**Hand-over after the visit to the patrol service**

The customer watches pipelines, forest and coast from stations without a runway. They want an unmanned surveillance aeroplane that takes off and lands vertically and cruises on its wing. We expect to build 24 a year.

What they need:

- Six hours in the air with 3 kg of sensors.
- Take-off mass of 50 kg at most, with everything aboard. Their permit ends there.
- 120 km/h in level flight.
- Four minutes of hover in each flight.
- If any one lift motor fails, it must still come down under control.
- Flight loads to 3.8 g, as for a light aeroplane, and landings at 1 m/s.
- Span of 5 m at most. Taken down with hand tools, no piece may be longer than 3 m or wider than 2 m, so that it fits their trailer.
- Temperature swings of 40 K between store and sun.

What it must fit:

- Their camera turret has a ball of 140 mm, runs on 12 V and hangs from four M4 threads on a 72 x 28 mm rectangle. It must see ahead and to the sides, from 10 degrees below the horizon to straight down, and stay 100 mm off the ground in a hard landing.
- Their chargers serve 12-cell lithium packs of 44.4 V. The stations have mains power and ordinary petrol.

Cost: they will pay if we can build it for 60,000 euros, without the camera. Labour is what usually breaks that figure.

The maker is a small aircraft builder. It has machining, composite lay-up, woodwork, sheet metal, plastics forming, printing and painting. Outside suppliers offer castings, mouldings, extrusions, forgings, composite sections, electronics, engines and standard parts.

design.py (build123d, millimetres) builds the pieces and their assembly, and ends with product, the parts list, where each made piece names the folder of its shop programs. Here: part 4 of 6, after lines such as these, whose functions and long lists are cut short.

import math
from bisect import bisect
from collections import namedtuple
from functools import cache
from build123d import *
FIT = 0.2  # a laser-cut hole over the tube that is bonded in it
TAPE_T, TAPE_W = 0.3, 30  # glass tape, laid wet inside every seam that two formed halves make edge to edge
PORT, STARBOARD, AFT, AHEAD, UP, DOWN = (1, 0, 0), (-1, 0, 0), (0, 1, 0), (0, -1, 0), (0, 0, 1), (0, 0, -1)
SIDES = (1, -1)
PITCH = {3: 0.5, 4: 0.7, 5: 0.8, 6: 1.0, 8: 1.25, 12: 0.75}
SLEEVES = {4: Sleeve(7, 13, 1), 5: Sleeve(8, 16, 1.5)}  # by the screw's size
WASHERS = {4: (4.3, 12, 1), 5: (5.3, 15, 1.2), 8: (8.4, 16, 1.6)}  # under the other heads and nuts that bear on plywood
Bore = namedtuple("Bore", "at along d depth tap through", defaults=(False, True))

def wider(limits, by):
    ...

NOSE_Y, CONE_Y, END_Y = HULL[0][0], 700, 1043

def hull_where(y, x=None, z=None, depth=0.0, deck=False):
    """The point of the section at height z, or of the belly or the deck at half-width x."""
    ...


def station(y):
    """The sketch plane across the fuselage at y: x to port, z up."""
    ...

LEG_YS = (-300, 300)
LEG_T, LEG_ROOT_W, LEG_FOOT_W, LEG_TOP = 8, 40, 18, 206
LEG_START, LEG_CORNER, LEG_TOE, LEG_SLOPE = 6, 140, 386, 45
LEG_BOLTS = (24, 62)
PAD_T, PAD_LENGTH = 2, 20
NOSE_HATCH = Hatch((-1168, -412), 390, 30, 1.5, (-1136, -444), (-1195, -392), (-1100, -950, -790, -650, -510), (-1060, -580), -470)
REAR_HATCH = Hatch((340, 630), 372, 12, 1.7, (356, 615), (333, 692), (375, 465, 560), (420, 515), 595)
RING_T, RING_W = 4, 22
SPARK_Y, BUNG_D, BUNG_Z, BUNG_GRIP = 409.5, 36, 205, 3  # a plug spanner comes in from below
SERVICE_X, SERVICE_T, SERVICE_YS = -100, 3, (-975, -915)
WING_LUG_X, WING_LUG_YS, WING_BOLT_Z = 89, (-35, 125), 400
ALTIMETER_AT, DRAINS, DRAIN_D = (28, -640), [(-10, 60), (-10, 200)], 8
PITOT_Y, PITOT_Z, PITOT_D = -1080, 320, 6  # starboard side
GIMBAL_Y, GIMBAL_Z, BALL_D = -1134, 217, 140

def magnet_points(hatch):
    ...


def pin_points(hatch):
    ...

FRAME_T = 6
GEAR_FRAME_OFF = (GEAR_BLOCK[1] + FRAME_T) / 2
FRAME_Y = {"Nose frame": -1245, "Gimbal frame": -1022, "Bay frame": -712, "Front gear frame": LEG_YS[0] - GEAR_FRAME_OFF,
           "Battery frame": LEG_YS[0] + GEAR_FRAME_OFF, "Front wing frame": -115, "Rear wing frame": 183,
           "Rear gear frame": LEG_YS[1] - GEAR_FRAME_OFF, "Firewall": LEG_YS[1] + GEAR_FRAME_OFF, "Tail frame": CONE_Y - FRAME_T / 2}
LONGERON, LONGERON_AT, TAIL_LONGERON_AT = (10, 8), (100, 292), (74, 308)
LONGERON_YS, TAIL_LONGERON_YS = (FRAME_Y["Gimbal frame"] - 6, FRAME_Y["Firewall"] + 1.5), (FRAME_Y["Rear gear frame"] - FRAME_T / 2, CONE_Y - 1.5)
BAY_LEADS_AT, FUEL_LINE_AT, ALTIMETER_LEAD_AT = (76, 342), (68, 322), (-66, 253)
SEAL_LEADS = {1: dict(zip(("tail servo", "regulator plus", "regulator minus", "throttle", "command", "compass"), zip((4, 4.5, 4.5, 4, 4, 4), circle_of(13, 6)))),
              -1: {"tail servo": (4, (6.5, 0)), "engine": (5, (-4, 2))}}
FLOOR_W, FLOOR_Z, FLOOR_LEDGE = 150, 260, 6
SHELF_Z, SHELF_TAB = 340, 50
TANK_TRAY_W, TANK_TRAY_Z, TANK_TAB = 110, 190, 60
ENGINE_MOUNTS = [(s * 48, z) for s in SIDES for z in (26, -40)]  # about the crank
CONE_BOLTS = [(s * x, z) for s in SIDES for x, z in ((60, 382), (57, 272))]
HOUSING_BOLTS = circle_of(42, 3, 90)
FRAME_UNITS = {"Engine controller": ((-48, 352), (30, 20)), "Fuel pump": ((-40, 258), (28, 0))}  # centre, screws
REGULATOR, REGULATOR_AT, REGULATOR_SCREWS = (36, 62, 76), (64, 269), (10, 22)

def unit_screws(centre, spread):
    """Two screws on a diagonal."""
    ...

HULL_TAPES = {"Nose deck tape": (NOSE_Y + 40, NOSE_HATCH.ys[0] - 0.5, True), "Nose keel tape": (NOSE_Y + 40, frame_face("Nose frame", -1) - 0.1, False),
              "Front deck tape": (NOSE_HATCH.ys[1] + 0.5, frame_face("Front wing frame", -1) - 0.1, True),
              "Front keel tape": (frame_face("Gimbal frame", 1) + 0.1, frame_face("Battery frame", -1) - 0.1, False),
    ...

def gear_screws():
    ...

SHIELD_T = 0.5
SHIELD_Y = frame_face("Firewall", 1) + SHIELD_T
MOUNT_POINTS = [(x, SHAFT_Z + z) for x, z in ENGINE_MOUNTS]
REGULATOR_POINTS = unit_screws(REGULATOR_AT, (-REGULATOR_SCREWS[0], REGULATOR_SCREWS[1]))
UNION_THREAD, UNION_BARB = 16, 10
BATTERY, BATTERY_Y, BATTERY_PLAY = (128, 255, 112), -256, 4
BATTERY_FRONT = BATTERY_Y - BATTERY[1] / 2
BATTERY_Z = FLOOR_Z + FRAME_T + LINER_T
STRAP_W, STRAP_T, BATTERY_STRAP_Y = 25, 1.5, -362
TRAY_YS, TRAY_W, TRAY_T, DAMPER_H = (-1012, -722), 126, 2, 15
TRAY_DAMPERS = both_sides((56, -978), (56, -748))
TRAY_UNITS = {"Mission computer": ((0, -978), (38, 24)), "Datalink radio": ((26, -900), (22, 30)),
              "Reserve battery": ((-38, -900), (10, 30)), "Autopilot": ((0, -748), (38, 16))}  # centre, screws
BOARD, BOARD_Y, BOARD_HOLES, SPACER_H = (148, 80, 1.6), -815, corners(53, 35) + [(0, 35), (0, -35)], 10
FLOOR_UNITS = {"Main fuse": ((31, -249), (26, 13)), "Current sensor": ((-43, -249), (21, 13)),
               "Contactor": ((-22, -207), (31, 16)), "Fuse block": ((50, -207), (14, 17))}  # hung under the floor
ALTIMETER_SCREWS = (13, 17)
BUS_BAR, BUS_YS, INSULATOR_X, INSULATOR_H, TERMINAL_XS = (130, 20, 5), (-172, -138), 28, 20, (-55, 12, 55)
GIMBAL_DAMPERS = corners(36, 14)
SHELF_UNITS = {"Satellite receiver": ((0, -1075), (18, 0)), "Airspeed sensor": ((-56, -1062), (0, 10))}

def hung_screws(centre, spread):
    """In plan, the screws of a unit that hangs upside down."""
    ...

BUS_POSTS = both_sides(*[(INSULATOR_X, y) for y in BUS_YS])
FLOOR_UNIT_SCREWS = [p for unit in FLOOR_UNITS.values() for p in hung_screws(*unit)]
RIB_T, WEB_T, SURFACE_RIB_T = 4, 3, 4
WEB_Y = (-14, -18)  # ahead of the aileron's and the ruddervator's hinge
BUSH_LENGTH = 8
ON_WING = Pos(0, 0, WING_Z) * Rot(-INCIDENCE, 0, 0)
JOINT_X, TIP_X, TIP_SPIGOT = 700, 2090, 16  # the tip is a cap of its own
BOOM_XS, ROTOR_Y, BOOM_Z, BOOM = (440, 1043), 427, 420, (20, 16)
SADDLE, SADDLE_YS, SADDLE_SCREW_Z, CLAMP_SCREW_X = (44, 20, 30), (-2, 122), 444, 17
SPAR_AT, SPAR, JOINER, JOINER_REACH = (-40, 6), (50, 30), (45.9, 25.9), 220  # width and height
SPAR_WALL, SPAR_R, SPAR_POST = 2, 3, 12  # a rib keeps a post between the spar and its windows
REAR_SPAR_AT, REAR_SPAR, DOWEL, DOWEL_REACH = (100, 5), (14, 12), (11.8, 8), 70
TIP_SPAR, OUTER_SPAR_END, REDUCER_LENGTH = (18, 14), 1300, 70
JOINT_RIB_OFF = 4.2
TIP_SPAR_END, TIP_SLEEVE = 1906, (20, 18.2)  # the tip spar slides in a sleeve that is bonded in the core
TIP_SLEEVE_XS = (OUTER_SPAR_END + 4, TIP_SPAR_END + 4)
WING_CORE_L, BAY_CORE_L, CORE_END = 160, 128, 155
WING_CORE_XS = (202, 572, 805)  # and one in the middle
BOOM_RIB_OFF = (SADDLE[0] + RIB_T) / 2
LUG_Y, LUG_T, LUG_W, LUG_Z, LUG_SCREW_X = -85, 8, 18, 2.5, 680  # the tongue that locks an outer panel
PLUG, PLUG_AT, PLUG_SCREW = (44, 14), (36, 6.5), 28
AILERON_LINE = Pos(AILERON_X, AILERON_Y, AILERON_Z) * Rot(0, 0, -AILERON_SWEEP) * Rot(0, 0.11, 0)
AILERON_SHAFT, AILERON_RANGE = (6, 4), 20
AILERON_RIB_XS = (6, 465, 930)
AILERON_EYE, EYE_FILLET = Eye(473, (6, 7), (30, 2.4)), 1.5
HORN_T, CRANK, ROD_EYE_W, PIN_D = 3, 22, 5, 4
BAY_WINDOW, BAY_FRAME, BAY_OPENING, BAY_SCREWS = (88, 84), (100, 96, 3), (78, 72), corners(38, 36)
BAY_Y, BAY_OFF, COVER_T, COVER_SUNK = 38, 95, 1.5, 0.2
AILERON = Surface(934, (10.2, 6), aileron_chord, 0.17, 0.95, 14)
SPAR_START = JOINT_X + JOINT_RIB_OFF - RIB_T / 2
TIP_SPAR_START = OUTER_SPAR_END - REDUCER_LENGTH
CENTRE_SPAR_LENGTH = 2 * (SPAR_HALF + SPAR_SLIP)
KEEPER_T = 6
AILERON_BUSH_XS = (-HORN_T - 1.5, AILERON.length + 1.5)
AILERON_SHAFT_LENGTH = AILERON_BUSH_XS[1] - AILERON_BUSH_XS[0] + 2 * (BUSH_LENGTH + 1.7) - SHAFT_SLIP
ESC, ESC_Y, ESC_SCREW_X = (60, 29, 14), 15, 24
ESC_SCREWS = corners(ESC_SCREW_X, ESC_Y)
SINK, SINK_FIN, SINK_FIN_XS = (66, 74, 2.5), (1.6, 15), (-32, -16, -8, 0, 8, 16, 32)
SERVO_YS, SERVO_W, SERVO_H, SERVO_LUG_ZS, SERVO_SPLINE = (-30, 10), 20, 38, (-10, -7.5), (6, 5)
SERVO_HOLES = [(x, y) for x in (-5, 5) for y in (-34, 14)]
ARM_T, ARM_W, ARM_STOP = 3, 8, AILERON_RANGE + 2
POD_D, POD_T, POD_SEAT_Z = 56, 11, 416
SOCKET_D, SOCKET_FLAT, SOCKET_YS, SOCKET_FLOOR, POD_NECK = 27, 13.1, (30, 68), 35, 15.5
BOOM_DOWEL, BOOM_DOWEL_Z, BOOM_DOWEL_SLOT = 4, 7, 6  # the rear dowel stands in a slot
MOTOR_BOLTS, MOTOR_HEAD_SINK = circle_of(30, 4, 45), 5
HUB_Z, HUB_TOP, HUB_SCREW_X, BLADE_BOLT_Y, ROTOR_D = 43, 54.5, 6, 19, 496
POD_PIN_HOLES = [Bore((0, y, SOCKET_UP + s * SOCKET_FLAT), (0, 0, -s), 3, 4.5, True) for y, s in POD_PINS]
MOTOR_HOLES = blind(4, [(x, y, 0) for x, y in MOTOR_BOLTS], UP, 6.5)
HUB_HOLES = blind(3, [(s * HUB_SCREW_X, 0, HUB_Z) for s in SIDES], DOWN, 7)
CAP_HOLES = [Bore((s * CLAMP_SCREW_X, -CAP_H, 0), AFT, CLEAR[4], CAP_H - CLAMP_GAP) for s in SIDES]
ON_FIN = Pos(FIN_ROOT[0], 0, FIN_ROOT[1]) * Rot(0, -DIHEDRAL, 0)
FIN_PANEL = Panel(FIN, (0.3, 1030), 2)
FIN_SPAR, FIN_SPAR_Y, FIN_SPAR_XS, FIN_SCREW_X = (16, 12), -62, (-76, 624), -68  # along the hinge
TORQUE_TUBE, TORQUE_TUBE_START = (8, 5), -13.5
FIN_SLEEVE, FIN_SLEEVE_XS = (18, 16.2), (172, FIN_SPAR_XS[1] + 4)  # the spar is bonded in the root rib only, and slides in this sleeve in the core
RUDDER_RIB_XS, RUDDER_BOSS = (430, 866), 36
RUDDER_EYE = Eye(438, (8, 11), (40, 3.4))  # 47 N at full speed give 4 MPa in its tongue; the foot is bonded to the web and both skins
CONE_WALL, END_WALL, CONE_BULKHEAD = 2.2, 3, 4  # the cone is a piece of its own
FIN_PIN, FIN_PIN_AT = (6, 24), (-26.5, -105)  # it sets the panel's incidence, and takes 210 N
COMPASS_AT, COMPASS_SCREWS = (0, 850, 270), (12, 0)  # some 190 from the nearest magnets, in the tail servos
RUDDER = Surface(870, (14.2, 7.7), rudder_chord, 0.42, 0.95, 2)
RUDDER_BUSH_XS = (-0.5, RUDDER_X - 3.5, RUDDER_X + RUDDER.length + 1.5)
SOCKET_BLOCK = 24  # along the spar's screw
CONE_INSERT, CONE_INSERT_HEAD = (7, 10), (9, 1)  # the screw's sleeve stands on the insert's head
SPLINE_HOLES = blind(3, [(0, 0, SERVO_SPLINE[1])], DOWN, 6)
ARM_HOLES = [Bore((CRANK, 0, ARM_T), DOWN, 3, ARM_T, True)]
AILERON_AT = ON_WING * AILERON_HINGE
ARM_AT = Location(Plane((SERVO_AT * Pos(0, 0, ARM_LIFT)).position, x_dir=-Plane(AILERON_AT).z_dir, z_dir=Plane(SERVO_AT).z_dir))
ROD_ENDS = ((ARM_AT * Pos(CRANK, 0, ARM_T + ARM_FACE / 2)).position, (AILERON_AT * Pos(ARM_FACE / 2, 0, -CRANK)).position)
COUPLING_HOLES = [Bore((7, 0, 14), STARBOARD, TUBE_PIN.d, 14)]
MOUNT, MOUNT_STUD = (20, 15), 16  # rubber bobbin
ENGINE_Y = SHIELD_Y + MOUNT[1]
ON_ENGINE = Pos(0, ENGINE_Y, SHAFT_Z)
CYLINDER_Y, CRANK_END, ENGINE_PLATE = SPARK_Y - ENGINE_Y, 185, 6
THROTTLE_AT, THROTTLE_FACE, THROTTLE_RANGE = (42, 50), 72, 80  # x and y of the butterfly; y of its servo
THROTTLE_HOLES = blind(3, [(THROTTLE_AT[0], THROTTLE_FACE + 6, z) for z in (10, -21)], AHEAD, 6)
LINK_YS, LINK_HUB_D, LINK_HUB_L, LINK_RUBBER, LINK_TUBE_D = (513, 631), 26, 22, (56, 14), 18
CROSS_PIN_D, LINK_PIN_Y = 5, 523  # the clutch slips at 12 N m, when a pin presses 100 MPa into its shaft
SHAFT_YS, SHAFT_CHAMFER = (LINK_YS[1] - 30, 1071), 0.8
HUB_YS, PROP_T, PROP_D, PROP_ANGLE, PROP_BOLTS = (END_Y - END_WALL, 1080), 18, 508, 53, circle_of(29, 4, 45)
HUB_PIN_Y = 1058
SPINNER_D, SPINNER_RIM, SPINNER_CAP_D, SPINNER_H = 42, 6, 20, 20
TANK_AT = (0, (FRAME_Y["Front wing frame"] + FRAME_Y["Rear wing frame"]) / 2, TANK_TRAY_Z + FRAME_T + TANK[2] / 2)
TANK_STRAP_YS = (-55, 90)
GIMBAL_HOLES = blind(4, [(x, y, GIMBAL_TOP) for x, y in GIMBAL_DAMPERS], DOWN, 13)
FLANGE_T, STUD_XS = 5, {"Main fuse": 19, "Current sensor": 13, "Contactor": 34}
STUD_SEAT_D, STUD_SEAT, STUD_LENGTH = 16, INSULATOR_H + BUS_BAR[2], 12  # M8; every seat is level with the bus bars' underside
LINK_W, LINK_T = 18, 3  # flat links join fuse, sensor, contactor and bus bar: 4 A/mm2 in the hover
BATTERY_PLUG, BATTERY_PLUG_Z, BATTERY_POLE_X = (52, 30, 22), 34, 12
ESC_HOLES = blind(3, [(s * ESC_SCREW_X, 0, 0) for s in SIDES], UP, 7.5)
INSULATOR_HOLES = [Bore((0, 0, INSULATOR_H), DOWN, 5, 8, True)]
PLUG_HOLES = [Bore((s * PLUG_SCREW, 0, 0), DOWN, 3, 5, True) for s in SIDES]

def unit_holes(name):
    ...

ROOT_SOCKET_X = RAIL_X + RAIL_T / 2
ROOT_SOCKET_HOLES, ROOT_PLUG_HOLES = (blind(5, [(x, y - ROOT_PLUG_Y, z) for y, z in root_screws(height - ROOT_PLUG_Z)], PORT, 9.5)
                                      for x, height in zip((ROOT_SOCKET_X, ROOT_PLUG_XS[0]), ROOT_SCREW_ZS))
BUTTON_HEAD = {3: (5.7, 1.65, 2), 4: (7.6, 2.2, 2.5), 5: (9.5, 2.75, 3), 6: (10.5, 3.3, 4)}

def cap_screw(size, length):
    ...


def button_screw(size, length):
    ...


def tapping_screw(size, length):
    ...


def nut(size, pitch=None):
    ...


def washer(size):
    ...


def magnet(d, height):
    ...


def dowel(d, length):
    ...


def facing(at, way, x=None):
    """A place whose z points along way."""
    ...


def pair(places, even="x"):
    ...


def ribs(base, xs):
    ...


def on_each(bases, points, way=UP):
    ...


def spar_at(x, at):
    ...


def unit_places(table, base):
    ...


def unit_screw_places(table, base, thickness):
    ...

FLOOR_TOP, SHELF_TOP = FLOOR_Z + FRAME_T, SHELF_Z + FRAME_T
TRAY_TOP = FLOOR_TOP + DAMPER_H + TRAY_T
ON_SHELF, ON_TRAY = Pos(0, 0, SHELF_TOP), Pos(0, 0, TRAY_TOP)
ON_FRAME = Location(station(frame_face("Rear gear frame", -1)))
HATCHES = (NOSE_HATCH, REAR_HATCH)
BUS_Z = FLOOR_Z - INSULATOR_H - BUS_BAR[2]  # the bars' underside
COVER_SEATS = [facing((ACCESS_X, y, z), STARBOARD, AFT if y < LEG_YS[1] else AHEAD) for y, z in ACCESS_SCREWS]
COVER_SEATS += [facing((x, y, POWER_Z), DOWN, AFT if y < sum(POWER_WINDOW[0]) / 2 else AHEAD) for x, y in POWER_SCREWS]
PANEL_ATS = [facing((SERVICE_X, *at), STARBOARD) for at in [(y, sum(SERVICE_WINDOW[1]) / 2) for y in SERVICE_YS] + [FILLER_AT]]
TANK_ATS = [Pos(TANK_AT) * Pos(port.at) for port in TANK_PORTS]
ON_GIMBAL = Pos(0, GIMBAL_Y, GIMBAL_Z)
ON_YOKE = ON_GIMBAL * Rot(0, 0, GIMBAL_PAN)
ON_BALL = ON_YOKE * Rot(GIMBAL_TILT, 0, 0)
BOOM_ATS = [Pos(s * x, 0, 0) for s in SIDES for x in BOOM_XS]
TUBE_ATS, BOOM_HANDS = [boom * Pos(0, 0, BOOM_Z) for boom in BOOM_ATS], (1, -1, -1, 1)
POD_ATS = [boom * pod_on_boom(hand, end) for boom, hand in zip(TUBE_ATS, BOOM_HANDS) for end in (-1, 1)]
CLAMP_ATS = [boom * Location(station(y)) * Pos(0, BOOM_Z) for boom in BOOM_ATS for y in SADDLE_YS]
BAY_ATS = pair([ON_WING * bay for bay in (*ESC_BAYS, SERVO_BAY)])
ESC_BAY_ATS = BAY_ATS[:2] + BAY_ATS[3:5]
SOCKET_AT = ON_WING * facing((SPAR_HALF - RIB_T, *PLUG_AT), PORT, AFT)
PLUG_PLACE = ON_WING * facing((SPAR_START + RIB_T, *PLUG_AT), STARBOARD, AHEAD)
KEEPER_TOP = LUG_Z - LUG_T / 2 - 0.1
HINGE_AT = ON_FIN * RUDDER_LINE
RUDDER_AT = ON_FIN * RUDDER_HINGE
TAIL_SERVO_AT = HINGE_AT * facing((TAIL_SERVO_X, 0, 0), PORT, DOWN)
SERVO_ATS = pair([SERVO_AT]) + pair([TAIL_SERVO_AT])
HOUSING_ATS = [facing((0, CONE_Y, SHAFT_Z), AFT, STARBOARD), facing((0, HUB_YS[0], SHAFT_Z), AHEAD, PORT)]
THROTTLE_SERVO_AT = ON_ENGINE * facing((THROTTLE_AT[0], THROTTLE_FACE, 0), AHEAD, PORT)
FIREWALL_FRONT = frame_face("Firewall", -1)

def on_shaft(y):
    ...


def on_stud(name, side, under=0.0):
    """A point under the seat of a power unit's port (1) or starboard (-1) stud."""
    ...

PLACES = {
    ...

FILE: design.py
    "Wing bolt": pair([facing((ROOT_SOCKET_X, y, WING_BOLT_Z), PORT) for y in WING_LUG_YS]),
    "Plug bung": [Pos(0, SPARK_Y, BUNG_Z)],
    "Heat shield": [Location(station(SHIELD_Y - SHIELD_T / 2))],
    **{f"{hand} firewall seal": [facing((s * BAY_LEADS_AT[0], FIREWALL_FRONT, BAY_LEADS_AT[1]), AHEAD, PORT)] for hand, s in zip(("Port", "Starboard"), SIDES)},
    "Fuel union": [facing((FUEL_LINE_AT[0], SHIELD_Y, FUEL_LINE_AT[1]), AFT, PORT)],
    "Union nut": [facing((FUEL_LINE_AT[0], FIREWALL_FRONT, FUEL_LINE_AT[1]), AHEAD, PORT)],
    "Charge regulator": [facing((REGULATOR_AT[0], SHIELD_Y, REGULATOR_AT[1]), AFT, STARBOARD)],
    "Regulator screw": [facing((x, FIREWALL_FRONT, z), AHEAD) for x, z in REGULATOR_POINTS],
    "Access cleat": COVER_SEATS,
    "Access screw": on_each(COVER_SEATS, [(0, 0, 2)]),
    "Tank tray": [Pos(0, 0, TANK_TRAY_Z + FRAME_T / 2)],
    "Nose deck": [Pos(0, 0, NOSE_HATCH.sill - RING_T / 2)],
    "Deck rail": pair([Pos(0, 0, REAR_HATCH.sill - RING_T / 2)], "z")[::-1],
    "Nose hatch ring": [Pos(0, 0, NOSE_HATCH.sill + RING_T / 2)],
    "Rear hatch ring": [Pos(0, 0, REAR_HATCH.sill + RING_T / 2)],
    "Deck magnet": [Pos(*p, h.sill - RING_T) for h in HATCHES for p in magnet_points(h)],
    "Hatch magnet": [Pos(*p, h.sill) for h in HATCHES for p in magnet_points(h)],
    "Hatch pin": [Pos(*p, h.sill - RING_T) for h in HATCHES for p in pin_points(h)],
    "Gear block": [Pos(0, y, LEG_TOP) for y in LEG_YS],
    "Gear screw": [facing((x, y + s * (GEAR_FRAME_OFF + FRAME_T / 2), z), (0, s, 0)) for y in LEG_YS for s in (-1, 1) for x, z in gear_screws()],
    "Leg": pair([Pos(0, y, 0) for y in LEG_YS], "y"),
    "Leg bolt": pair([facing((x, y, LEG_TOP - LEG_T), DOWN) for y in LEG_YS for x in LEG_BOLTS]),
    "Foot pad": pair([Pos(LEG_TOE - PAD_LENGTH / 2, y, PAD_T / 2) for y in LEG_YS]),

    "Fuel tank": [Pos(TANK_AT)],
    "Tank strap": [Location(station(y)) * Pos(0, TANK_AT[2]) for y in TANK_STRAP_YS],
    "Tank grommet": TANK_ATS,
    "Tank fitting": TANK_ATS[:2],
    "Vent valve": TANK_ATS[2:3],
    "Relief valve": TANK_ATS[3:4],
    "Level sensor": TANK_ATS[4:],
    **unit_places(FRAME_UNITS, ON_FRAME), **unit_places(SHELF_UNITS, ON_SHELF), **unit_places(TRAY_UNITS, ON_TRAY),
    **{name: [facing((*centre, FLOOR_Z), DOWN, PORT)] for name, (centre, _) in FLOOR_UNITS.items()},
    "Compass": [Pos(COMPASS_AT)],
    "Compass screw": on_each([Pos(COMPASS_AT)], [(*p, -6) for p in unit_screws((0, 0), COMPASS_SCREWS)], DOWN),
    "Laser altimeter": [facing((*ALTIMETER_AT, FLOOR_Z), DOWN, PORT)],
    "Frame unit screw": unit_screw_places(FRAME_UNITS, ON_FRAME, FRAME_T),
    "Floor unit screw": [facing((*p, FLOOR_Z - FLANGE_T), DOWN) for p in FLOOR_UNIT_SCREWS],
    "Shelf unit screw": unit_screw_places(SHELF_UNITS, ON_SHELF, FRAME_T),
    "Tray unit screw": unit_screw_places(TRAY_UNITS, ON_TRAY, TRAY_T),
    "Altimeter screw": [Pos(*p, FLOOR_TOP) for p in hung_screws(ALTIMETER_AT, ALTIMETER_SCREWS)],
    "Insulator": [facing((*p, FLOOR_Z), DOWN) for p in BUS_POSTS],
    "Bus bar": [Pos(0, y, BUS_Z + BUS_BAR[2] / 2) for y in BUS_YS],
    "Insulator screw": [facing((*p, BUS_Z), DOWN) for p in BUS_POSTS],
    "Terminal screw": [facing((x, y, BUS_Z - LINK_T * ((x, y) == (TERMINAL_XS[1], BUS_YS[0]))), DOWN) for y in BUS_YS for x in TERMINAL_XS],
    "Link bar": [facing(on_stud("Current sensor", s, LINK_T / 2), UP, way) for s, way in zip(SIDES, (PORT, AFT))],
    "Bus link": [facing(on_stud("Contactor", 1, LINK_T / 2), UP, AFT)],
    "Stud nut": [facing(on_stud(name, s, LINK_T * ((name, s) != ("Main fuse", 1))), DOWN) for name in STUD_XS for s in SIDES],
    "Damper": [Pos(*p, FLOOR_TOP) for p in TRAY_DAMPERS] + [Pos(x, GIMBAL_Y + y, SHELF_Z - DAMPER_H) for x, y in GIMBAL_DAMPERS],
    "Damper nut": [facing((*p, FLOOR_Z), DOWN) for p in TRAY_DAMPERS],
    "Avionics tray": [Pos(0, 0, TRAY_TOP - TRAY_T / 2)],
    "Tray screw": [Pos(*p, TRAY_TOP) for p in TRAY_DAMPERS],
    "Board spacer": [Pos(x, BOARD_Y + y, TRAY_TOP) for x, y in BOARD_HOLES],
    "Power board": [Pos(0, BOARD_Y, TRAY_TOP + SPACER_H)],
    "Board screw": [facing((x, BOARD_Y + y, z), way) for z, way in ((TRAY_TOP - TRAY_T, DOWN), (TRAY_TOP + SPACER_H + BOARD[2], UP)) for x, y in BOARD_HOLES],
    "Lift battery": [Pos(0, BATTERY_Y, BATTERY_Z)],
    "Battery plug": [Pos(0, BATTERY_FRONT, BATTERY_Z + BATTERY_PLUG_Z)],
    "Battery strap": [Location(station(BATTERY_STRAP_Y)) * Pos(0, BATTERY_Z)],
    "Stop switch": PANEL_ATS[:1], "Arming switch": PANEL_ATS[1:2], "Fuel coupling": PANEL_ATS[2:],
    "Panel nut": on_each(PANEL_ATS, [(0, 0, -SERVICE_T)], DOWN),
    "Pitot": [Pos(-hull_where(PITOT_Y, z=PITOT_Z)[0], PITOT_Y, PITOT_Z)],
    "Gimbal base": [ON_GIMBAL], "Gimbal yoke": [ON_YOKE], "Gimbal ball": [ON_BALL], "Gimbal window": [ON_BALL],
    "Gimbal screw": [Pos(x, GIMBAL_Y + y, SHELF_TOP) for x, y in GIMBAL_DAMPERS],

    "Engine mount": [facing((x, SHIELD_Y, z), AFT) for x, z in MOUNT_POINTS],
    "Mount nut": [facing((x, FIREWALL_FRONT, z), AHEAD) for x, z in MOUNT_POINTS],
    "Engine screw": on_each([ON_ENGINE], [(x, ENGINE_PLATE, z) for x, z in ENGINE_MOUNTS], AFT),
    "Engine": [ON_ENGINE],
    "Crankshaft": [on_shaft(ENGINE_Y)],
    "Throttle spindle": [ON_ENGINE * facing((*THROTTLE_AT, 0), AFT, PORT)],
    "Throttle servo case": [THROTTLE_SERVO_AT], "Throttle servo output": [THROTTLE_SERVO_AT],
    "Throttle screw": on_each([ON_ENGINE], [Vector(hole.at) + Vector(0, 2, 0) for hole in THROTTLE_HOLES], AFT),
    "Link shaft": [on_shaft(LINK_YS[0])],
    "Coupling pin": [on_shaft(LINK_PIN_Y) * facing((-LINK_HUB_D / 2, 0, 0), PORT)],
    "Drive shaft": [on_shaft(SHAFT_YS[0])],
    "Bearing housing": HOUSING_ATS, "Bearing outer ring": HOUSING_ATS, "Bearing inner ring": HOUSING_ATS,
    "Frame bearing screw": on_each(HOUSING_ATS[:1], [(*p, -FRAME_T) for p in HOUSING_BOLTS], DOWN),
    "Tail bearing screw": on_each(HOUSING_ATS[1:], [(*p, -END_WALL) for p in HOUSING_BOLTS], DOWN),
    "Propeller hub": [on_shaft(HUB_YS[0])],
    "Hub pin": [on_shaft(HUB_PIN_Y) * facing((-12, 0, 0), PORT)],
    "Cruise propeller": [on_shaft(HUB_YS[1])],
    "Spinner": [on_shaft(HUB_YS[1] + PROP_T)],
    "Propeller bolt": on_each([on_shaft(HUB_YS[1] + PROP_T + SPINNER_RIM)], [(*p, 0) for p in PROP_BOLTS]),
    "Cone insert": [facing((x, CONE_Y, z), AHEAD) for x, z in CONE_BOLTS],
    "Cone screw": [facing((x, CONE_Y - FRAME_T, z), AHEAD) for x, z in CONE_BOLTS],

    **{name: [ON_WING] for name in ("Centre upper skin", "Centre lower skin", "Port upper skin", "Port lower skin", "Starboard upper skin", "Starboard lower skin",
                                    "Port wing tip", "Starboard wing tip", "Port hinge rib", "Starboard hinge rib", "Port core", "Starboard core",
                                    "Centre edge tape", "Port edge tape", "Starboard edge tape")},
    "Centre spar": [spar_at(-CENTRE_SPAR_LENGTH / 2, SPAR_AT)],
    "Centre rear spar": [spar_at(-CENTRE_SPAR_LENGTH / 2, REAR_SPAR_AT)],
    "Outer spar": pair([spar_at(SPAR_START, SPAR_AT)]),
    "Outer rear spar": pair([spar_at(SPAR_START, REAR_SPAR_AT)]),
    "Joiner": pair([spar_at(JOINT_X - JOINER_REACH, SPAR_AT)]),
    "Wing dowel": pair([spar_at(JOINT_X - DOWEL_REACH, REAR_SPAR_AT)]),
    "Spar reducer": pair([spar_at(TIP_SPAR_START, SPAR_AT)]),
    "Tip spar": pair([spar_at(TIP_SPAR_START, SPAR_AT)]),
    "Tip spar sleeve": pair([spar_at(TIP_SLEEVE_XS[0], SPAR_AT)]),
    "Root rib": ribs(ON_WING, [WING_LUG_X]),
    "Wing core": [ON_WING * Pos(s * x, 0) for s in SIDES for x in WING_CORE_XS] + [ON_WING],
    "Bay core": [ON_WING * Pos(s * (x - BOOM_RIB_OFF - (RIB_T + BAY_CORE_L) / 2 - SLEEVES[4].flange_t - BUTTON_HEAD[4][1] - FIT), 0) for s in SIDES for x in BOOM_XS],
    "Boom rib": ribs(ON_WING, [x + s * BOOM_RIB_OFF for x in BOOM_XS for s in (-1, 1)]),
    "Joint rib": ribs(ON_WING, wider((JOINT_X, JOINT_X), JOINT_RIB_OFF)),
    "Aileron web": pair([ON_WING * AILERON_LINE * Location(station(WEB_Y[0]))], "z"),
    "Joint lug": pair([ON_WING * Pos(LUG_SCREW_X, LUG_Y, LUG_Z)], "y"),
    "Lug keeper": pair([ON_WING * Pos(LUG_SCREW_X, LUG_Y, KEEPER_TOP - KEEPER_T / 2)], "y"),
    "Lug screw": pair([ON_WING * facing((LUG_SCREW_X, LUG_Y, KEEPER_TOP - KEEPER_T), DOWN)]),
    "Wing socket": pair([SOCKET_AT]), "Wing plug": pair([PLUG_PLACE]),
    "Connector screw": pair(on_each([SOCKET_AT, PLUG_PLACE], [(s * PLUG_SCREW, 0, RIB_T) for s in SIDES])),
    "Bay frame ring": [bay * Pos(0, 0, COVER_SUNK + COVER_T) for bay in BAY_ATS],
    "Controller cover": [bay * Pos(0, 0, COVER_SUNK + COVER_T / 2) for bay in ESC_BAY_ATS],
    "Speed controller": [bay * Pos(0, s * ESC_Y, COVER_SUNK + COVER_T) for bay in ESC_BAY_ATS for s in SIDES],
    "Heat sink": [bay * facing((0, 0, COVER_SUNK), DOWN, PORT) for bay in ESC_BAY_ATS],
    "Controller screw": on_each(ESC_BAY_ATS, [(*p, COVER_SUNK - SINK[2]) for p in ESC_SCREWS], DOWN),
    "Port servo cover": [BAY_ATS[2] * Pos(0, 0, COVER_SUNK)], "Starboard servo cover": [BAY_ATS[5] * Pos(0, 0, COVER_SUNK)],
    "Cover screw": on_each(BAY_ATS, [(*p, COVER_SUNK) for p in BAY_SCREWS], DOWN),
    "Servo case": SERVO_ATS[:2], "Servo output": SERVO_ATS[:2], "Tail servo case": SERVO_ATS[2:], "Tail servo output": SERVO_ATS[2:],
    "Servo screw": on_each(SERVO_ATS, [(*p, SERVO_LUG_ZS[1]) for p in SERVO_HOLES]),
    "Servo arm": pair([ARM_AT], "y"),

    "Arm screw": pair([ARM_AT * Pos(0, 0, ARM_T)]),
    "Pushrod": pair([facing(ROD_ENDS[0], Plane(AILERON_AT).x_dir, ROD_ENDS[1] - ROD_ENDS[0])], "y"),
    "Link screw": pair([ARM_AT * Pos(CRANK, 0, ARM_T), AILERON_AT * facing((0, 0, -CRANK), PORT)]),
    **{name: pair([AILERON_AT], "z") for name in ("Aileron skin A", "Aileron skin B", "Aileron inner tape", "Aileron outer tape")},
    **{f"Aileron {where} rib": ribs(AILERON_AT, [x]) for where, x in zip(("root", "mid", "tip"), AILERON_RIB_XS)},
    "Aileron eye": pair([ON_WING * AILERON_LINE * Pos(AILERON_EYE.x, 0)]),
    "Aileron horn": ribs(AILERON_AT, [-HORN_T / 2]),
    "Aileron shaft": pair([AILERON_AT * facing((AILERON_BUSH_XS[0] - BUSH_LENGTH - 1.7, 0, 0), PORT)]),
    "Aileron bush": pair([AILERON_AT * facing((x, 0, 0), way) for x, way in zip(AILERON_BUSH_XS, (STARBOARD, PORT))]),

    "Pylon": BOOM_ATS,
    "Boom": TUBE_ATS[::3], "Mirror boom": TUBE_ATS[1:3],
    "Boom saddle": CLAMP_ATS, "Boom cap": CLAMP_ATS,
    "Boom dowel": on_each(CLAMP_ATS, [(0, BOOM_DOWEL_Z, 0)], AFT),
    "Saddle screw": [clamp * facing((s * (SADDLE[0] / 2 + RIB_T), SADDLE_SCREW_Z - BOOM_Z, 0), (s, 0, 0)) for clamp in CLAMP_ATS for s in SIDES],
    "Cap screw": on_each(CLAMP_ATS, [hole.at for hole in CAP_HOLES], AHEAD),
    "Motor pod": POD_ATS, "Motor stator": POD_ATS, "Motor rotor": POD_ATS,
    "Motor bearing": on_each(POD_ATS, [(0, 0, 3), (0, 0, 25)]),
    "Pod pin": [pod * facing(hole.at, -Vector(hole.along)) for pod in POD_ATS for hole in POD_PIN_HOLES],
    "Motor screw": on_each(POD_ATS, [(*p, MOTOR_HEAD_SINK - POD_T) for p in MOTOR_BOLTS], DOWN),
    "Port rotor": POD_ATS[:4], "Starboard rotor": POD_ATS[4:],
    "Rotor screw": on_each(POD_ATS, [(s * HUB_SCREW_X, 0, HUB_TOP - 3.5) for s in SIDES]),

    **{name: pair([ON_FIN], "z") for name in ("Fin skin A", "Fin skin B", "Fin root", "Fin tip", "Fin root core", "Fin core", "Fin edge tape")},
    "Fin spar sleeve": pair([HINGE_AT * facing((FIN_SLEEVE_XS[0], FIN_SPAR_Y, 0), PORT)]),
    "Fin pin": pair([HINGE_AT * facing((*FIN_PIN_AT, 0), PORT)]),
    "Fin web": pair([HINGE_AT * Location(station(WEB_Y[1]))], "z"),
    "Fin spar": pair([HINGE_AT * facing((FIN_SPAR_XS[0], FIN_SPAR_Y, 0), PORT, DOWN)]),
    "Fin screw": pair([HINGE_AT * facing((FIN_SCREW_X, FIN_SPAR_Y + SOCKET_BLOCK / 2, 0), AFT)]),
    "Ruddervator eye": pair([RUDDER_AT * Pos(RUDDER_EYE.x, 0)], "z"),
    "Tail bush": pair([HINGE_AT * facing((x, 0, 0), way) for x, way in zip(RUDDER_BUSH_XS, (PORT, STARBOARD, PORT))]),
    **{name: pair([RUDDER_AT], "z") for name in ("Ruddervator skin A", "Ruddervator skin B", "Ruddervator root rib", "Ruddervator inner tape", "Ruddervator outer tape")},
    **{f"Ruddervator {where} rib": ribs(RUDDER_AT, [x]) for where, x in zip(("mid", "tip"), RUDDER_RIB_XS)},
    "Torque tube": pair([HINGE_AT * facing((TORQUE_TUBE_START, 0, 0), PORT, DOWN)]),
    "Spline coupling": pair([TAIL_SERVO_AT * Pos(0, 0, 0.5)], "y"),
    "Tube pin": pair([TAIL_SERVO_AT * Pos(0, 0, 0.5) * facing(COUPLING_HOLES[0].at, STARBOARD)]),
}
# Each sleeve or washer: how far it lifts them, and the screws and nuts that bear on it.
SEATS = {"Frame sleeve": (SLEEVES[5].flange_t, "Gear screw", "Mount nut", "Cone screw"), "Small frame sleeve": (SLEEVES[4].flange_t, "Regulator screw", "Frame bearing screw"),
         "Rib sleeve": (SLEEVES[4].flange_t, "Saddle screw"), "Keeper washer": (WASHERS[5][2], "Keeper screw"), "Union washer": (WASHERS[8][2], "Union nut"),
         "Washer": (WASHERS[4][2], "Frame unit screw", "Shelf unit screw", "Damper nut", "Gimbal screw")}
for seat, (lift, *heads) in SEATS.items():
    PLACES[seat] = [place for head in heads for place in PLACES[head]]
    PLACES.update({head: [place * Pos(0, 0, lift) for place in PLACES[head]] for head in heads})


def copies(name, piece):
    return [place * piece for place in PLACES[name]]


# Every metal thread without a lock nut gets medium threadlocker.
STANDARD = {
    "Gear screw": "ISO4762 M5x16", "Leg bolt": "ISO4762 M6x20", "Frame unit screw": "ISO7380 M4x12", "Floor unit screw": "ISO7380 M5x10",
    "Shelf unit screw": "ISO7380 M4x12", "Tray unit screw": "ISO7380 M4x8", "Altimeter screw": "ISO7380 M4x12", "Insulator screw": "ISO7380 M5x12",
    "Terminal screw": "ISO7380 M6x8", "Damper nut": "ISO10511 M4", "Tray screw": "ISO7380 M4x8", "Board screw": "ISO7380 M3x6",
    "Panel nut": "ISO4035 M12x0.75", "Gimbal screw": "ISO7380 M4x12", "Mount nut": "ISO10511 M5", "Engine screw": "ISO4762 M5x12",
    "Throttle screw": "ISO4762 M3x6", "Coupling pin": "ISO2338 5x26", "Frame bearing screw": "ISO7380 M4x12", "Tail bearing screw": "ISO7380 M4x10",
    "Hub pin": "ISO2338 5x24", "Propeller bolt": "ISO4762 M4x35", "Cone screw": "ISO7380 M5x16",
    "Wing bolt": "ISO4762 M6x20", "Lug screw": "ISO7380 M5x16", "Connector screw": "ISO7380 M3x8",
    "Cover screw": "TAPPING 2.9x9.5", "Servo screw": "TAPPING 2.9x9.5", "Saddle screw": "ISO7380 M4x12", "Cap screw": "ISO4762 M4x25",
    "Pod pin": "ISO7380 M3x5", "Motor screw": "ISO4762 M4x12", "Rotor screw": "ISO4762 M3x14", "Fin screw": "TAPPING 4.2x32",
    "Arm screw": "ISO7380 M3x5", "Access screw": "TAPPING 2.9x9.5", "Keeper screw": "ISO7380 M5x16",
    "Root socket screw": "ISO7380 M5x12", "Root plug screw": "ISO7380 M5x20", "Compass screw": "ISO7380 M4x12", "Controller screw": "ISO7380 M3x10", "Fin pin": "ISO2338 6x24",
    "Tube pin": "ISO2338 3x14", "Deck magnet": "MAGNET 10x4", "Hatch magnet": "MAGNET 10x4", "Hatch pin": "ISO2338 4x8",
    "Regulator screw": "ISO7380 M4x14", "Stud nut": "ISO4032 M8", "Union nut": "ISO4032 M8", "Union washer": "ISO7089 M8", "Boom dowel": "ISO2338 4x16",
}


@cache
def standard_part(name):
    """A part of the list above, from its designation."""
    kind, size = name.split()
    sizes = [float(v) for v in size.lstrip("M").split("x")]
    return {"ISO4762": cap_screw, "ISO7380": button_screw, "TAPPING": tapping_screw, "ISO2338": dowel, "ISO10511": nut,
            "ISO4032": nut, "ISO4035": nut, "ISO7089": washer, "MAGNET": magnet}[kind](*sizes)


# ---------------------------------------------------------------- the list of pieces
HULL_PAINT, WING_PAINT, BLACK, CARBON = "#434559 paint", "#b7b9bd paint", "#1b1c1e paint", "#25272b plastic"
ALUMINIUM = "aluminium 6061-T6"


def made(material, finish, *names):
    return {name: {"folder": name.lower().replace(" ", "_"), "material": material, "finish": finish} for name in names}


def threads(holes):
    return [{"male": False, "d": h.d, "pitch": PITCH[h.d], "from": list(h.at), "to": list(Vector(h.at) + Vector(h.along) * h.depth)} for h in holes]


def stud(size, length):
    return [{"male": True, "d": size, "pitch": PITCH[size], "from": [0, 0, 0], "to": [0, 0, -length]}]


def bought(what, grams, finish=BLACK, material="aluminium", thread=None):
    return {"bought": what, "grams": grams, "finish": finish, "material": material, **({"threads": thread} if thread else {})}


def carbon_tube(size, length):
    grams = round(math.pi / 4 * (size[0] ** 2 - size[1] ** 2) * length * 1.55e-3)
    return bought(f"carbon tube {size[0]} x {size[1]}, {length:.0f} long", grams, CARBON, "carbon fibre")


def box_carbon_tube(size, length):
    grams = round(2 * (sum(size) - 2 * SPAR_WALL) * SPAR_WALL * length * 1.5e-3)
    return bought(f"rectangular carbon tube {size[0]} x {size[1]} x {SPAR_WALL}, two thirds of its plies at 45 degrees, {length:.0f} long", grams, CARBON, "carbon fibre")


def glass_tape(width, length):
    grams = round(width * TAPE_T * length * 1.7e-3, 1)
    return bought(f"woven glass tape {width}, {length:.0f} long, laid wet in epoxy", grams, "#cfd3b8 plastic", "glass fibre")


def power_unit(name, what, grams):
    studs = [{"male": True, "d": 8, "pitch": PITCH[8], "from": [s * STUD_XS[name], 0, STUD_SEAT], "to": [s * STUD_XS[name], 0, STUD_SEAT + STUD_LENGTH]} for s in SIDES]
    return {name: bought(what, grams, BLACK, "PA6-GF30", studs)}


def unit(name, what, grams, finish=BLACK, material="aluminium"):
    return {name: bought(what, grams, finish, material, thread=threads(unit_holes(name)))}


def rubber_mount(what, grams, size, length):
    return bought(what, grams, "black rubber", "steel and rubber", stud(size, length) + threads([Bore((0, 0, DAMPER_H), DOWN, size, 8)]))


MOTOR = "brushless outrunner motor 56 x 43, 2.6 N m, 48 V 2500 W, 190 rpm/V, with Hall sensor"
ENGINE = ("fan-cooled two-stroke petrol motor 60 cm3, 4 kW at 7500 rpm, injected, with decompressor, 500 W starter-generator, cowled silencer "
          "and centrifugal clutch")
SERVO = "sealed servo 40 x 20, 7.4 V, 2.5 N m, steel gears"
TAIL_SERVO = "sealed servo 40 x 20, 7.4 V, 5 N m, 240 deg/s, steel gears"
SMALL_SERVO = "servo 23 x 12, 7.4 V, 0.5 N m"
GIMBAL = "day and night camera gimbal 140, 12 V 25 W, with a torque motor and an encoder on each axis and a slip ring"
PIECES = {
    **made("PC", HULL_PAINT, "Port shell", "Starboard shell", "Nose hatch", "Rear hatch"),
    **made("PC", WING_PAINT, *[f"{panel} {face} skin" for panel in ("Centre", "Port", "Starboard") for face in ("upper", "lower")],
           *[f"{panel} skin {hand}" for panel in ("Aileron", "Fin", "Ruddervator") for hand in "AB"]),
    **made("PA12", HULL_PAINT, "Chin panel", "Inlet panel", "Outlet panel", "Service panel", "Access cover", "Power cover", "Tail cone"),
    **made("PC", "clear", "Tip spar sleeve", "Fin spar sleeve"),
    **made("PA12", WING_PAINT, "Port wing tip", "Starboard wing tip", "Pylon", "Fin root", "Fin tip", "Port servo cover", "Starboard servo cover", "Ruddervator root rib"),
    **made("PA12", "light grey plastic", "Port hinge rib", "Starboard hinge rib", "Bay frame ring", "Aileron root rib", "Aileron mid rib", "Aileron tip rib",
           "Ruddervator mid rib", "Ruddervator tip rib", "Aileron eye", "Ruddervator eye", "Access cleat", "Tank drip tray", "Pump drip tray"),
    **made("plywood", "plywood", *FRAME_Y, "Floor", "Battery liner", "Battery stop", "Battery keeper", "Gimbal shelf", "Tank tray", "Nose deck", "Deck rail", "Nose hatch ring", "Rear hatch ring",
           "Boom rib", "Joint rib", "Aileron web", "Fin web"),
    **made("foam", "white plastic", "Wing core", "Bay core", "Port core", "Starboard core", "Fin root core", "Fin core"),
    **made(ALUMINIUM, "aluminium", "Gear block", "Avionics tray", "Bearing housing", "Spar reducer", "Root rib", "Wing rail", "Joint lug", "Lug keeper", "Boom saddle", "Torque tube",
           "Frame sleeve", "Small frame sleeve", "Rib sleeve"),
    **made(ALUMINIUM, BLACK, "Motor pod", "Boom cap", "Propeller hub", "Spinner"),
    **made(ALUMINIUM, WING_PAINT, "Controller cover", "Aileron horn"),
    **made("aluminium 7075-T6", BLACK, "Leg"),
    **made("rubber EPDM", "black rubber", "Foot pad"),
    **made("HDPE", "white plastic", "Fuel tank"),
    **made("copper", "#d8661e paint", "Bus bar"),
    **made("copper", "tin", "Link bar", "Bus link"),
    **made("FR4", "green plastic", "Power board"),
    **made("stainless steel 304", "stainless steel", "Drive shaft", "Heat shield"),
    "Longeron": carbon_tube(LONGERON, LONGERON_YS[1] - LONGERON_YS[0]),
    "Tail longeron": carbon_tube(LONGERON, TAIL_LONGERON_YS[1] - TAIL_LONGERON_YS[0]),
    "Centre spar": box_carbon_tube(SPAR, CENTRE_SPAR_LENGTH),
    "Centre rear spar": carbon_tube(REAR_SPAR, CENTRE_SPAR_LENGTH),
    "Outer spar": box_carbon_tube(SPAR, OUTER_SPAR_END - SPAR_START),
    "Outer rear spar": carbon_tube(REAR_SPAR, BOOM_XS[1] + BOOM_RIB_OFF + 8 - SPAR_START),
    "Joiner": box_carbon_tube(JOINER, 2 * JOINER_REACH),
    "Wing dowel": carbon_tube(DOWEL, 2 * DOWEL_REACH),
    "Tip spar": carbon_tube(TIP_SPAR, TIP_SPAR_END - TIP_SPAR_START),
    "Aileron shaft": carbon_tube(AILERON_SHAFT, AILERON_SHAFT_LENGTH),
    **{name: carbon_tube(BOOM, 2 * (ROTOR_Y - SOCKET_FLOOR)) for name in ("Boom", "Mirror boom")},
    "Fin spar": carbon_tube(FIN_SPAR, FIN_SPAR_XS[1] - FIN_SPAR_XS[0]),
    **{name: glass_tape(TAPE_W, end - start) for name, (start, end, _) in HULL_TAPES.items()},
    "Centre edge tape": glass_tape(50, 2 * JOINT_X),
    **{f"{hand} edge tape": glass_tape(50, TIP_X - JOINT_X) for hand in ("Port", "Starboard")},
    "Fin edge tape": glass_tape(40, FIN_PANEL.xs[1]),
    **{f"{name} {where} tape": glass_tape(width, surface.length / 2) for name, surface, width in (("Aileron", AILERON, 40), ("Ruddervator", RUDDER, 50)) for where in ("inner", "outer")},
    "Motor stator": bought(MOTOR, 235, thread=threads(MOTOR_HOLES)),
    "Motor rotor": bought(MOTOR, 155, "#2a2c2f paint", thread=threads(HUB_HOLES)),
    "Motor bearing": bought(MOTOR, 4, "steel", "steel"),
    "Port rotor": bought("folding carbon propeller 19.5 x 8, clockwise", 62, "#4a4d52 plastic", "carbon fibre"),
    "Starboard rotor": bought("folding carbon propeller 19.5 x 8, anticlockwise", 62, "#4a4d52 plastic", "carbon fibre"),
    "Speed controller": bought("motor speed controller 12S 80 A with 100 A inlet fuse and propeller parking brake", 85, thread=threads(ESC_HOLES)),
    "Heat sink": bought("finned heat sink 66 x 74 x 17.5, with thermal paste", 66),
    "Engine": bought(ENGINE, 2750, "aluminium", thread=threads(THROTTLE_HOLES)),
    "Crankshaft": bought(ENGINE, 1250, "steel", "steel"),
    "Throttle spindle": bought(ENGINE, 8, "brass", "brass"),
    "Throttle servo case": bought(SMALL_SERVO, 22), "Throttle servo output": bought(SMALL_SERVO, 2, "steel", "steel"),
    "Link shaft": bought("floating link shaft 118 with two rubber couplings 56, each 20 N m, 90 N m/rad and 3 degrees; bores 12 and 17", 260, "aluminium", "aluminium and rubber"),
    "Bearing outer ring": {"bought": "BEARING 6903"}, "Bearing inner ring": {"bought": "BEARING 6903"},
    "Cruise propeller": bought("carbon pusher propeller 20 x 12", 130, CARBON, "carbon fibre"),
    "Engine mount": rubber_mount("anti-vibration mount 20 x 15, M5", 16, 5, MOUNT_STUD),
    "Damper": rubber_mount("anti-vibration mount 15 x 15, M4", 8, 4, 12),
    "Servo case": bought(SERVO, 72), "Servo output": bought(SERVO, 6, "steel", "steel", threads(SPLINE_HOLES)),
    "Tail servo case": bought(TAIL_SERVO, 80), "Tail servo output": bought(TAIL_SERVO, 6, "steel", "steel", threads(SPLINE_HOLES)),
    "Servo arm": bought("servo arm 22, 25-tooth spline", 4, "aluminium", thread=threads(ARM_HOLES)),
    "Spline coupling": bought("Oldham servo coupling 6 N m, 25-tooth spline to 8, cross-drilled", 12, "aluminium"),
    "Pushrod": bought("M3 pushrod with two nylon rod ends", 9, "steel", "steel and nylon"),
    "Link screw": bought("shoulder screw 4 x 5.2, M3", 1.5, "steel", "stainless steel", stud(3, ARM_T)),
    "Aileron bush": bought("flanged polymer bush 6 x 8 x 8", 0.4, "grey plastic", "acetal (POM)"),
    "Tail bush": bought("flanged polymer bush 8 x 10 x 8", 0.5, "grey plastic", "acetal (POM)"),
    "Gimbal base": bought(GIMBAL, 420, thread=threads(GIMBAL_HOLES)), "Gimbal yoke": bought(GIMBAL, 480, "#1c1c1a paint"),
    "Gimbal ball": bought(GIMBAL, 1050, "#1c1c1a paint"), "Gimbal window": bought(GIMBAL, 14, "#1f7f94 plastic", "glass"),
    "Lift battery": bought("lithium battery 12S 44.4 V 24 Ah, 25 C, with protection and thermistor", 7000, "#2b3d63 plastic", "lithium cells"),
    "Battery plug": bought("keyed battery plug, 2 x 300 A, anti-spark", 70, "red plastic", "PA6-GF30"),
    "Floor insert": bought("knurled drive-in nut for wood, M5 x 6", 0.45, "brass", "brass", threads([Bore((0, 0, 0), DOWN, 5, FRAME_T)])),
    "Cone insert": bought("headed heat-set insert M5 x 10", 1.8, "brass", "brass", threads([Bore((0, 0, 0), DOWN, 5, CONE_INSERT[1])])),
    "Washer": bought("large washer DIN 9021 M4", 0.8, "stainless steel", "stainless steel"),
    "Keeper washer": bought("large washer DIN 9021 M5", 1.5, "stainless steel", "stainless steel"),
    **{f"{hand} firewall seal": bought(f"fireproof silicone grommet, hole 22, pierced for {len(SEAL_LEADS[s])} leads", 5, "#a8442c plastic", "silicone")
       for hand, s in zip(("Port", "Starboard"), SIDES)},
    "Fuel union": bought("bulkhead hose union M8, barbs 5", 11, "stainless steel", "stainless steel", stud(8, UNION_THREAD)),
    "Drain elbow": bought("hose elbow, spigot 8, barb 6", 1, "white plastic", "PA6"),
    "Plug bung": bought("silicone blanking grommet, hole 36", 5, "black rubber", "silicone"),
    "Battery strap": bought("hook-and-loop strap 25", 18, "black fabric", "fabric"),
    "Tank strap": bought("hook-and-loop strap 25", 22, "black fabric", "fabric"),
    "Tank fitting": bought("push-in tank elbow 5, stem 8.4", 8, "brass", "brass"),
    "Vent valve": bought("push-in fill-limit and roll-over vent valve 5, stem 8.4", 10, "brass", "brass"),
    "Relief valve": bought("push-in relief valve 30 mbar, barb 7.5, stem 8.4", 16, "brass", "brass"),
    "Tank grommet": bought("FKM tank grommet, hole 12, bore 7.6", 2, "black rubber", "rubber FKM"),
    "Level sensor": bought("push-in fuel level probe 5 V, 180 long, stem 8.4", 35, "aluminium"),
    **unit("Mission computer", "mission computer 12 V 20 W", 380),
    **unit("Datalink radio", "datalink radio 12 V 12 W with two antennas", 210, "aluminium"),
    **unit("Reserve battery", "reserve battery 4S 14.4 V 3.5 Ah with protection and thermistor", 260, "#2b3d63 plastic", "lithium cells"),
    **unit("Autopilot", "autopilot 5 V 3 W with three inertial units and barometer", 95, "#c8641e paint"),
    **unit("Satellite receiver", "satellite receiver 5 V", 55),
    **unit("Compass", "compass 5 V", 15),
    **unit("Airspeed sensor", "airspeed sensor 5 V", 15),
    **unit("Laser altimeter", "laser altimeter 5 V", 35),
    **unit("Engine controller", "engine controller with ignition and throttle drivers 12 V", 170),
    **unit("Charge regulator", "starter drive 80 A for 3 s, rectifier and charge regulator 50 V 500 W, with enable and command inputs", 360, "aluminium"),
    **unit("Fuel pump", "fuel pump 12 V 3 bar with filter and regulator", 160, "aluminium"),
    **power_unit("Contactor", "sealed contactor 300 A with pre-charge, coil 48 V", 240),
    **power_unit("Main fuse", "fuse 300 A 58 V in its holder", 60),
    **power_unit("Current sensor", "current sensor 500 A", 60),
    "Fuse block": bought("fuse block 58 V with fuses of 30, 10 and 2 A", 45, BLACK, "PA6-GF30"),
    "Insulator": bought("stand-off insulator 16 x 20, M5", 10, "red plastic", "PA6-GF30", stud(5, FRAME_T - 0.5) + threads(INSULATOR_HOLES)),
    "Root socket": bought("keyed blind-mate socket, 2 x 200 A and 12 x 7.5 A", 50, BLACK, "PA6-GF30", thread=threads(ROOT_SOCKET_HOLES)),
    "Root plug": bought("keyed blind-mate plug, 2 x 200 A and 12 x 7.5 A", 60, BLACK, "PA6-GF30", thread=threads(ROOT_PLUG_HOLES)),
    "Board spacer": bought("hexagon spacer M3 x 10", 1.5, "brass", "brass", threads([Bore((0, 0, 0), UP, 3, SPACER_H)])),
    "Wing socket": bought("keyed power and signal socket, 2 x 120 A and 9 x 7.5 A", 28, BLACK, "PA6-GF30", thread=threads(PLUG_HOLES)),
    "Wing plug": bought("keyed power and signal plug, 2 x 120 A and 9 x 7.5 A", 28, BLACK, "PA6-GF30", thread=threads(PLUG_HOLES)),
    "Stop switch": bought("latching two-pole stop switch M12 with mushroom head, 60 V 5 A", 18, "red plastic", thread=stud(12, 12)),
    "Arming switch": bought("two-pole key switch M12, 60 V 4 A, whose key comes out only when it is off", 18, "steel", thread=stud(12, 12)),
    "Fuel coupling": bought("self-closing fuel filler coupling M12", 14, "aluminium", thread=stud(12, 12)),
    "Pitot": bought("pitot-static probe 7 x 80", 14, "aluminium"),
    **{name: {"bought": what} for name, what in STANDARD.items()},
}


# ---------------------------------------------------------------- names, joins and joints
def named(name, part=0, parts=1):
    """The copies of a piece, or one of their equal shares."""
    count = len(PLACES[name]) // parts
    return [f"{name}-{k + 1}" for k in range(part * count, (part + 1) * count)]


def sided(side, *names):
    """The port (0) or starboard (1) copies of pieces that both sides have."""
    return [copy for name in names for copy in named(name, side, 2)]


def first(*names):
    return [f"{name}-1" for name in names]


def place_of(copy):
    name, _, number = copy.rpartition("-")
    return PLACES[name][int(number) - 1]


def way_of(copy, local=UP):
    place = place_of(copy)
    return [round(v, 5) for v in (place * Pos(local)).position - place.position]


def joined(how, these, those):
    return [[a, b, how] for a in these for b in those]


def paired(how, these, those):
    return [[a, b, how] for a, b in zip(these, those)]


def seats(these):
    """The sleeves or washers under these screws and nuts."""
    under = {copy: own for seat, (_, *heads) in SEATS.items() for copy, own in zip([copy for head in heads for copy in named(head)], named(seat))}
    return [under[copy] for copy in these]


HANDS = ("Port", "Starboard")
BOOMS = ["Boom-1", "Mirror boom-1", "Mirror boom-2", "Boom-2"]
DRIP_TRAYS, FIREWALL_SEALS = first("Tank drip tray", "Pump drip tray"), first("Port firewall seal", "Starboard firewall seal")
TANK_FITTINGS = named("Tank fitting") + first("Vent valve", "Relief valve", "Level sensor")
SHELLS = first("Port shell", "Starboard shell")
LONG_FRAMES = first(*list(FRAME_Y)[1:9])
AILERON_INSIDE = ("Aileron horn", "Aileron root rib", "Aileron mid rib", "Aileron tip rib", "Aileron inner tape", "Aileron outer tape")
RUDDER_INSIDE = ("Ruddervator root rib", "Ruddervator mid rib", "Ruddervator tip rib", "Ruddervator inner tape", "Ruddervator outer tape")
MAGNETS = {"Nose": slice(0, 2 * len(NOSE_HATCH.magnets)), "Rear": slice(2 * len(NOSE_HATCH.magnets), None)}


def fuselage_joins():
    joins = joined("glue", SHELLS, first(*FRAME_Y, *HULL_TAPES, "Nose deck", "Chin panel", "Inlet panel", "Outlet panel") + DRIP_TRAYS) + [[*SHELLS, "glue"]] + paired("glue", SHELLS, named("Deck rail"))
    joins += joined("glue", SHELLS[1:], first("Service panel", "Pitot") + named("Drain elbow")) + paired("glue", named("Drain elbow"), DRIP_TRAYS)
    joins += joined("glue", named("Longeron"), first("Front wing frame")) + joined("glue", named("Tail longeron"), first("Firewall"))
    joins += paired("glue", seats(named("Gear screw")), [frame for frame in first("Front gear frame", "Battery frame", "Rear gear frame", "Firewall") for _ in SIDES])
    joins += joined("glue", first("Firewall"), seats(named("Mount nut") + named("Regulator screw")))
    joins += joined("press", FIREWALL_SEALS, first("Firewall"))  # sold 1 oversize and drawn as fitted
    joins += joined("glue", first("Tail frame"), seats(named("Cone screw") + named("Frame bearing screw")))
    joins += joined("glue", first("Floor"), LONG_FRAMES[2:5]) + joined("glue", first("Gimbal shelf"), first("Nose frame", "Gimbal frame"))
    joins += joined("glue", first("Tank tray") + named("Wing rail"), first("Front wing frame", "Rear wing frame")) + joined("glue", first("Nose deck"), LONG_FRAMES[:2])
    for pins, (end, magnets) in enumerate(MAGNETS.items()):
        joins += joined("glue", first(f"{end} hatch ring"), first(f"{end} hatch") + named("Hatch magnet")[magnets] + named("Hatch pin", pins, 2))
    joins += joined("glue", first("Nose deck"), named("Deck magnet")[MAGNETS["Nose"]]) + paired("glue", 3 * named("Deck rail"), named("Deck magnet")[MAGNETS["Rear"]])
    joins += paired("magnet", named("Hatch magnet"), named("Deck magnet")) + paired("glue", named("Foot pad"), named("Leg"))
    joins += joined("glue", first("Battery liner"), first("Floor", "Battery stop")) + joined("snap", first("Plug bung"), first("Inlet panel"))
    joins += paired("glue", named("Access cleat"), [frame for frame in first("Rear wing frame", "Firewall", "Battery frame", "Front wing frame") for _ in SIDES])
    joins += joined("press", first("Floor"), named("Floor insert"))  # knurled and driven in with epoxy
    joins += joined("press", first("Battery plug"), first("Lift battery"))  # sprung contacts
    # The straps close by hook and loop
    joins += joined("tie", named("Tank strap"), first("Fuel tank", "Tank tray")) + joined("tie", named("Battery strap"), first("Lift battery", "Floor"))
    joins += joined("snap", named("Tank grommet"), first("Fuel tank")) + paired("snap", TANK_FITTINGS, named("Tank grommet"))
    joins += joined("press", first("Tail cone"), named("Cone insert"))  # knurled and set with a hot tip
    joins += paired("press", named("Bearing outer ring"), named("Bearing housing"))  # shut in between shoulder and wall
    joins += joined("glue", first("Drive shaft"), named("Bearing inner ring")[1:])  # a retaining compound that lets go under a puller
    joins += joined("press", first("Link shaft"), named("Coupling pin")) + [first("Hub pin", "Propeller hub") + ["press"]]
    return joins + [first("Throttle servo output", "Throttle spindle") + ["press"]]  # a spline


def wing_joins(side):
    hand = HANDS[side]
    centre, outer = first("Centre upper skin", "Centre lower skin"), first(f"{hand} upper skin", f"{hand} lower skin")
    cores, bay_cores = named("Wing core")[3 * side:3 * side + 3], sided(side, "Bay core")
    boom, joint, bays = (sided(side, name) for name in ("Boom rib", "Joint rib", "Bay frame ring"))
    taper, tip, hinge = first(f"{hand} core"), first(f"{hand} wing tip"), first(f"{hand} hinge rib")
    joins = joined("glue", sided(side, "Root rib") + boom[:2] + joint[:1], centre) + joined("glue", boom[2:] + joint[1:], outer)
    joins += joined("glue", joint[1:], sided(side, "Outer spar", "Outer rear spar"))
    if side:
        joins += [[*centre, "glue"]] + joined("glue", centre, first("Centre edge tape") + named("Wing core")[-1:])
    else:
        joins += joined("glue", first("Root rib"), first("Centre spar", "Centre rear spar"))
    joins += joined("glue", centre, cores[:2] + bay_cores[:1]) + joined("glue", outer, cores[2:] + bay_cores[1:] + taper)
    joins += joined("glue", outer, tip + hinge + sided(side, "Aileron web") + first(f"{hand} edge tape")) + [[*outer, "glue"]]
    joins += joined("glue", sided(side, "Outer spar"), sided(side, "Joiner", "Spar reducer")) + paired("glue", sided(side, "Tip spar sleeve"), taper)
    joins += paired("glue", sided(side, "Tip spar", "Wing dowel"), sided(side, "Spar reducer", "Outer rear spar"))
    joins += paired("glue", sided(side, "Rib sleeve"), [rib for ribs_of_boom in (boom[:2], boom[2:]) for rib in 2 * ribs_of_boom[::-SIDES[side]]])
    joins += paired("press", sided(side, "Boom dowel"), sided(side, "Boom saddle"))
    joins += paired("glue", bays, [centre[1], outer[1], outer[1]]) + paired("glue", [pylon for pylon in sided(side, "Pylon") for _ in SADDLE_YS], sided(side, "Boom saddle"))
    joins += paired("glue", sided(side, "Lug keeper", "Joint lug"), joint) + paired("glue", sided(side, "Aileron eye"), sided(side, "Aileron web"))
    joins += paired("press", sided(side, "Aileron bush"), hinge + tip)  # sold 0.15 oversize and drawn as fitted
    aileron, inside = sided(side, "Aileron skin A", "Aileron skin B"), sided(side, *AILERON_INSIDE)
    joins += joined("glue", aileron, inside) + joined("glue", sided(side, "Aileron shaft"), inside[:2]) + [[*aileron, "glue"]]
    joins += paired("glue", sided(side, "Motor pod"), [boom for boom in BOOMS[2 * side:2 * side + 2] for _ in SIDES])
    return joins + [[named("Servo output")[side], named("Servo arm")[side], "press"]]  # a 25-tooth spline
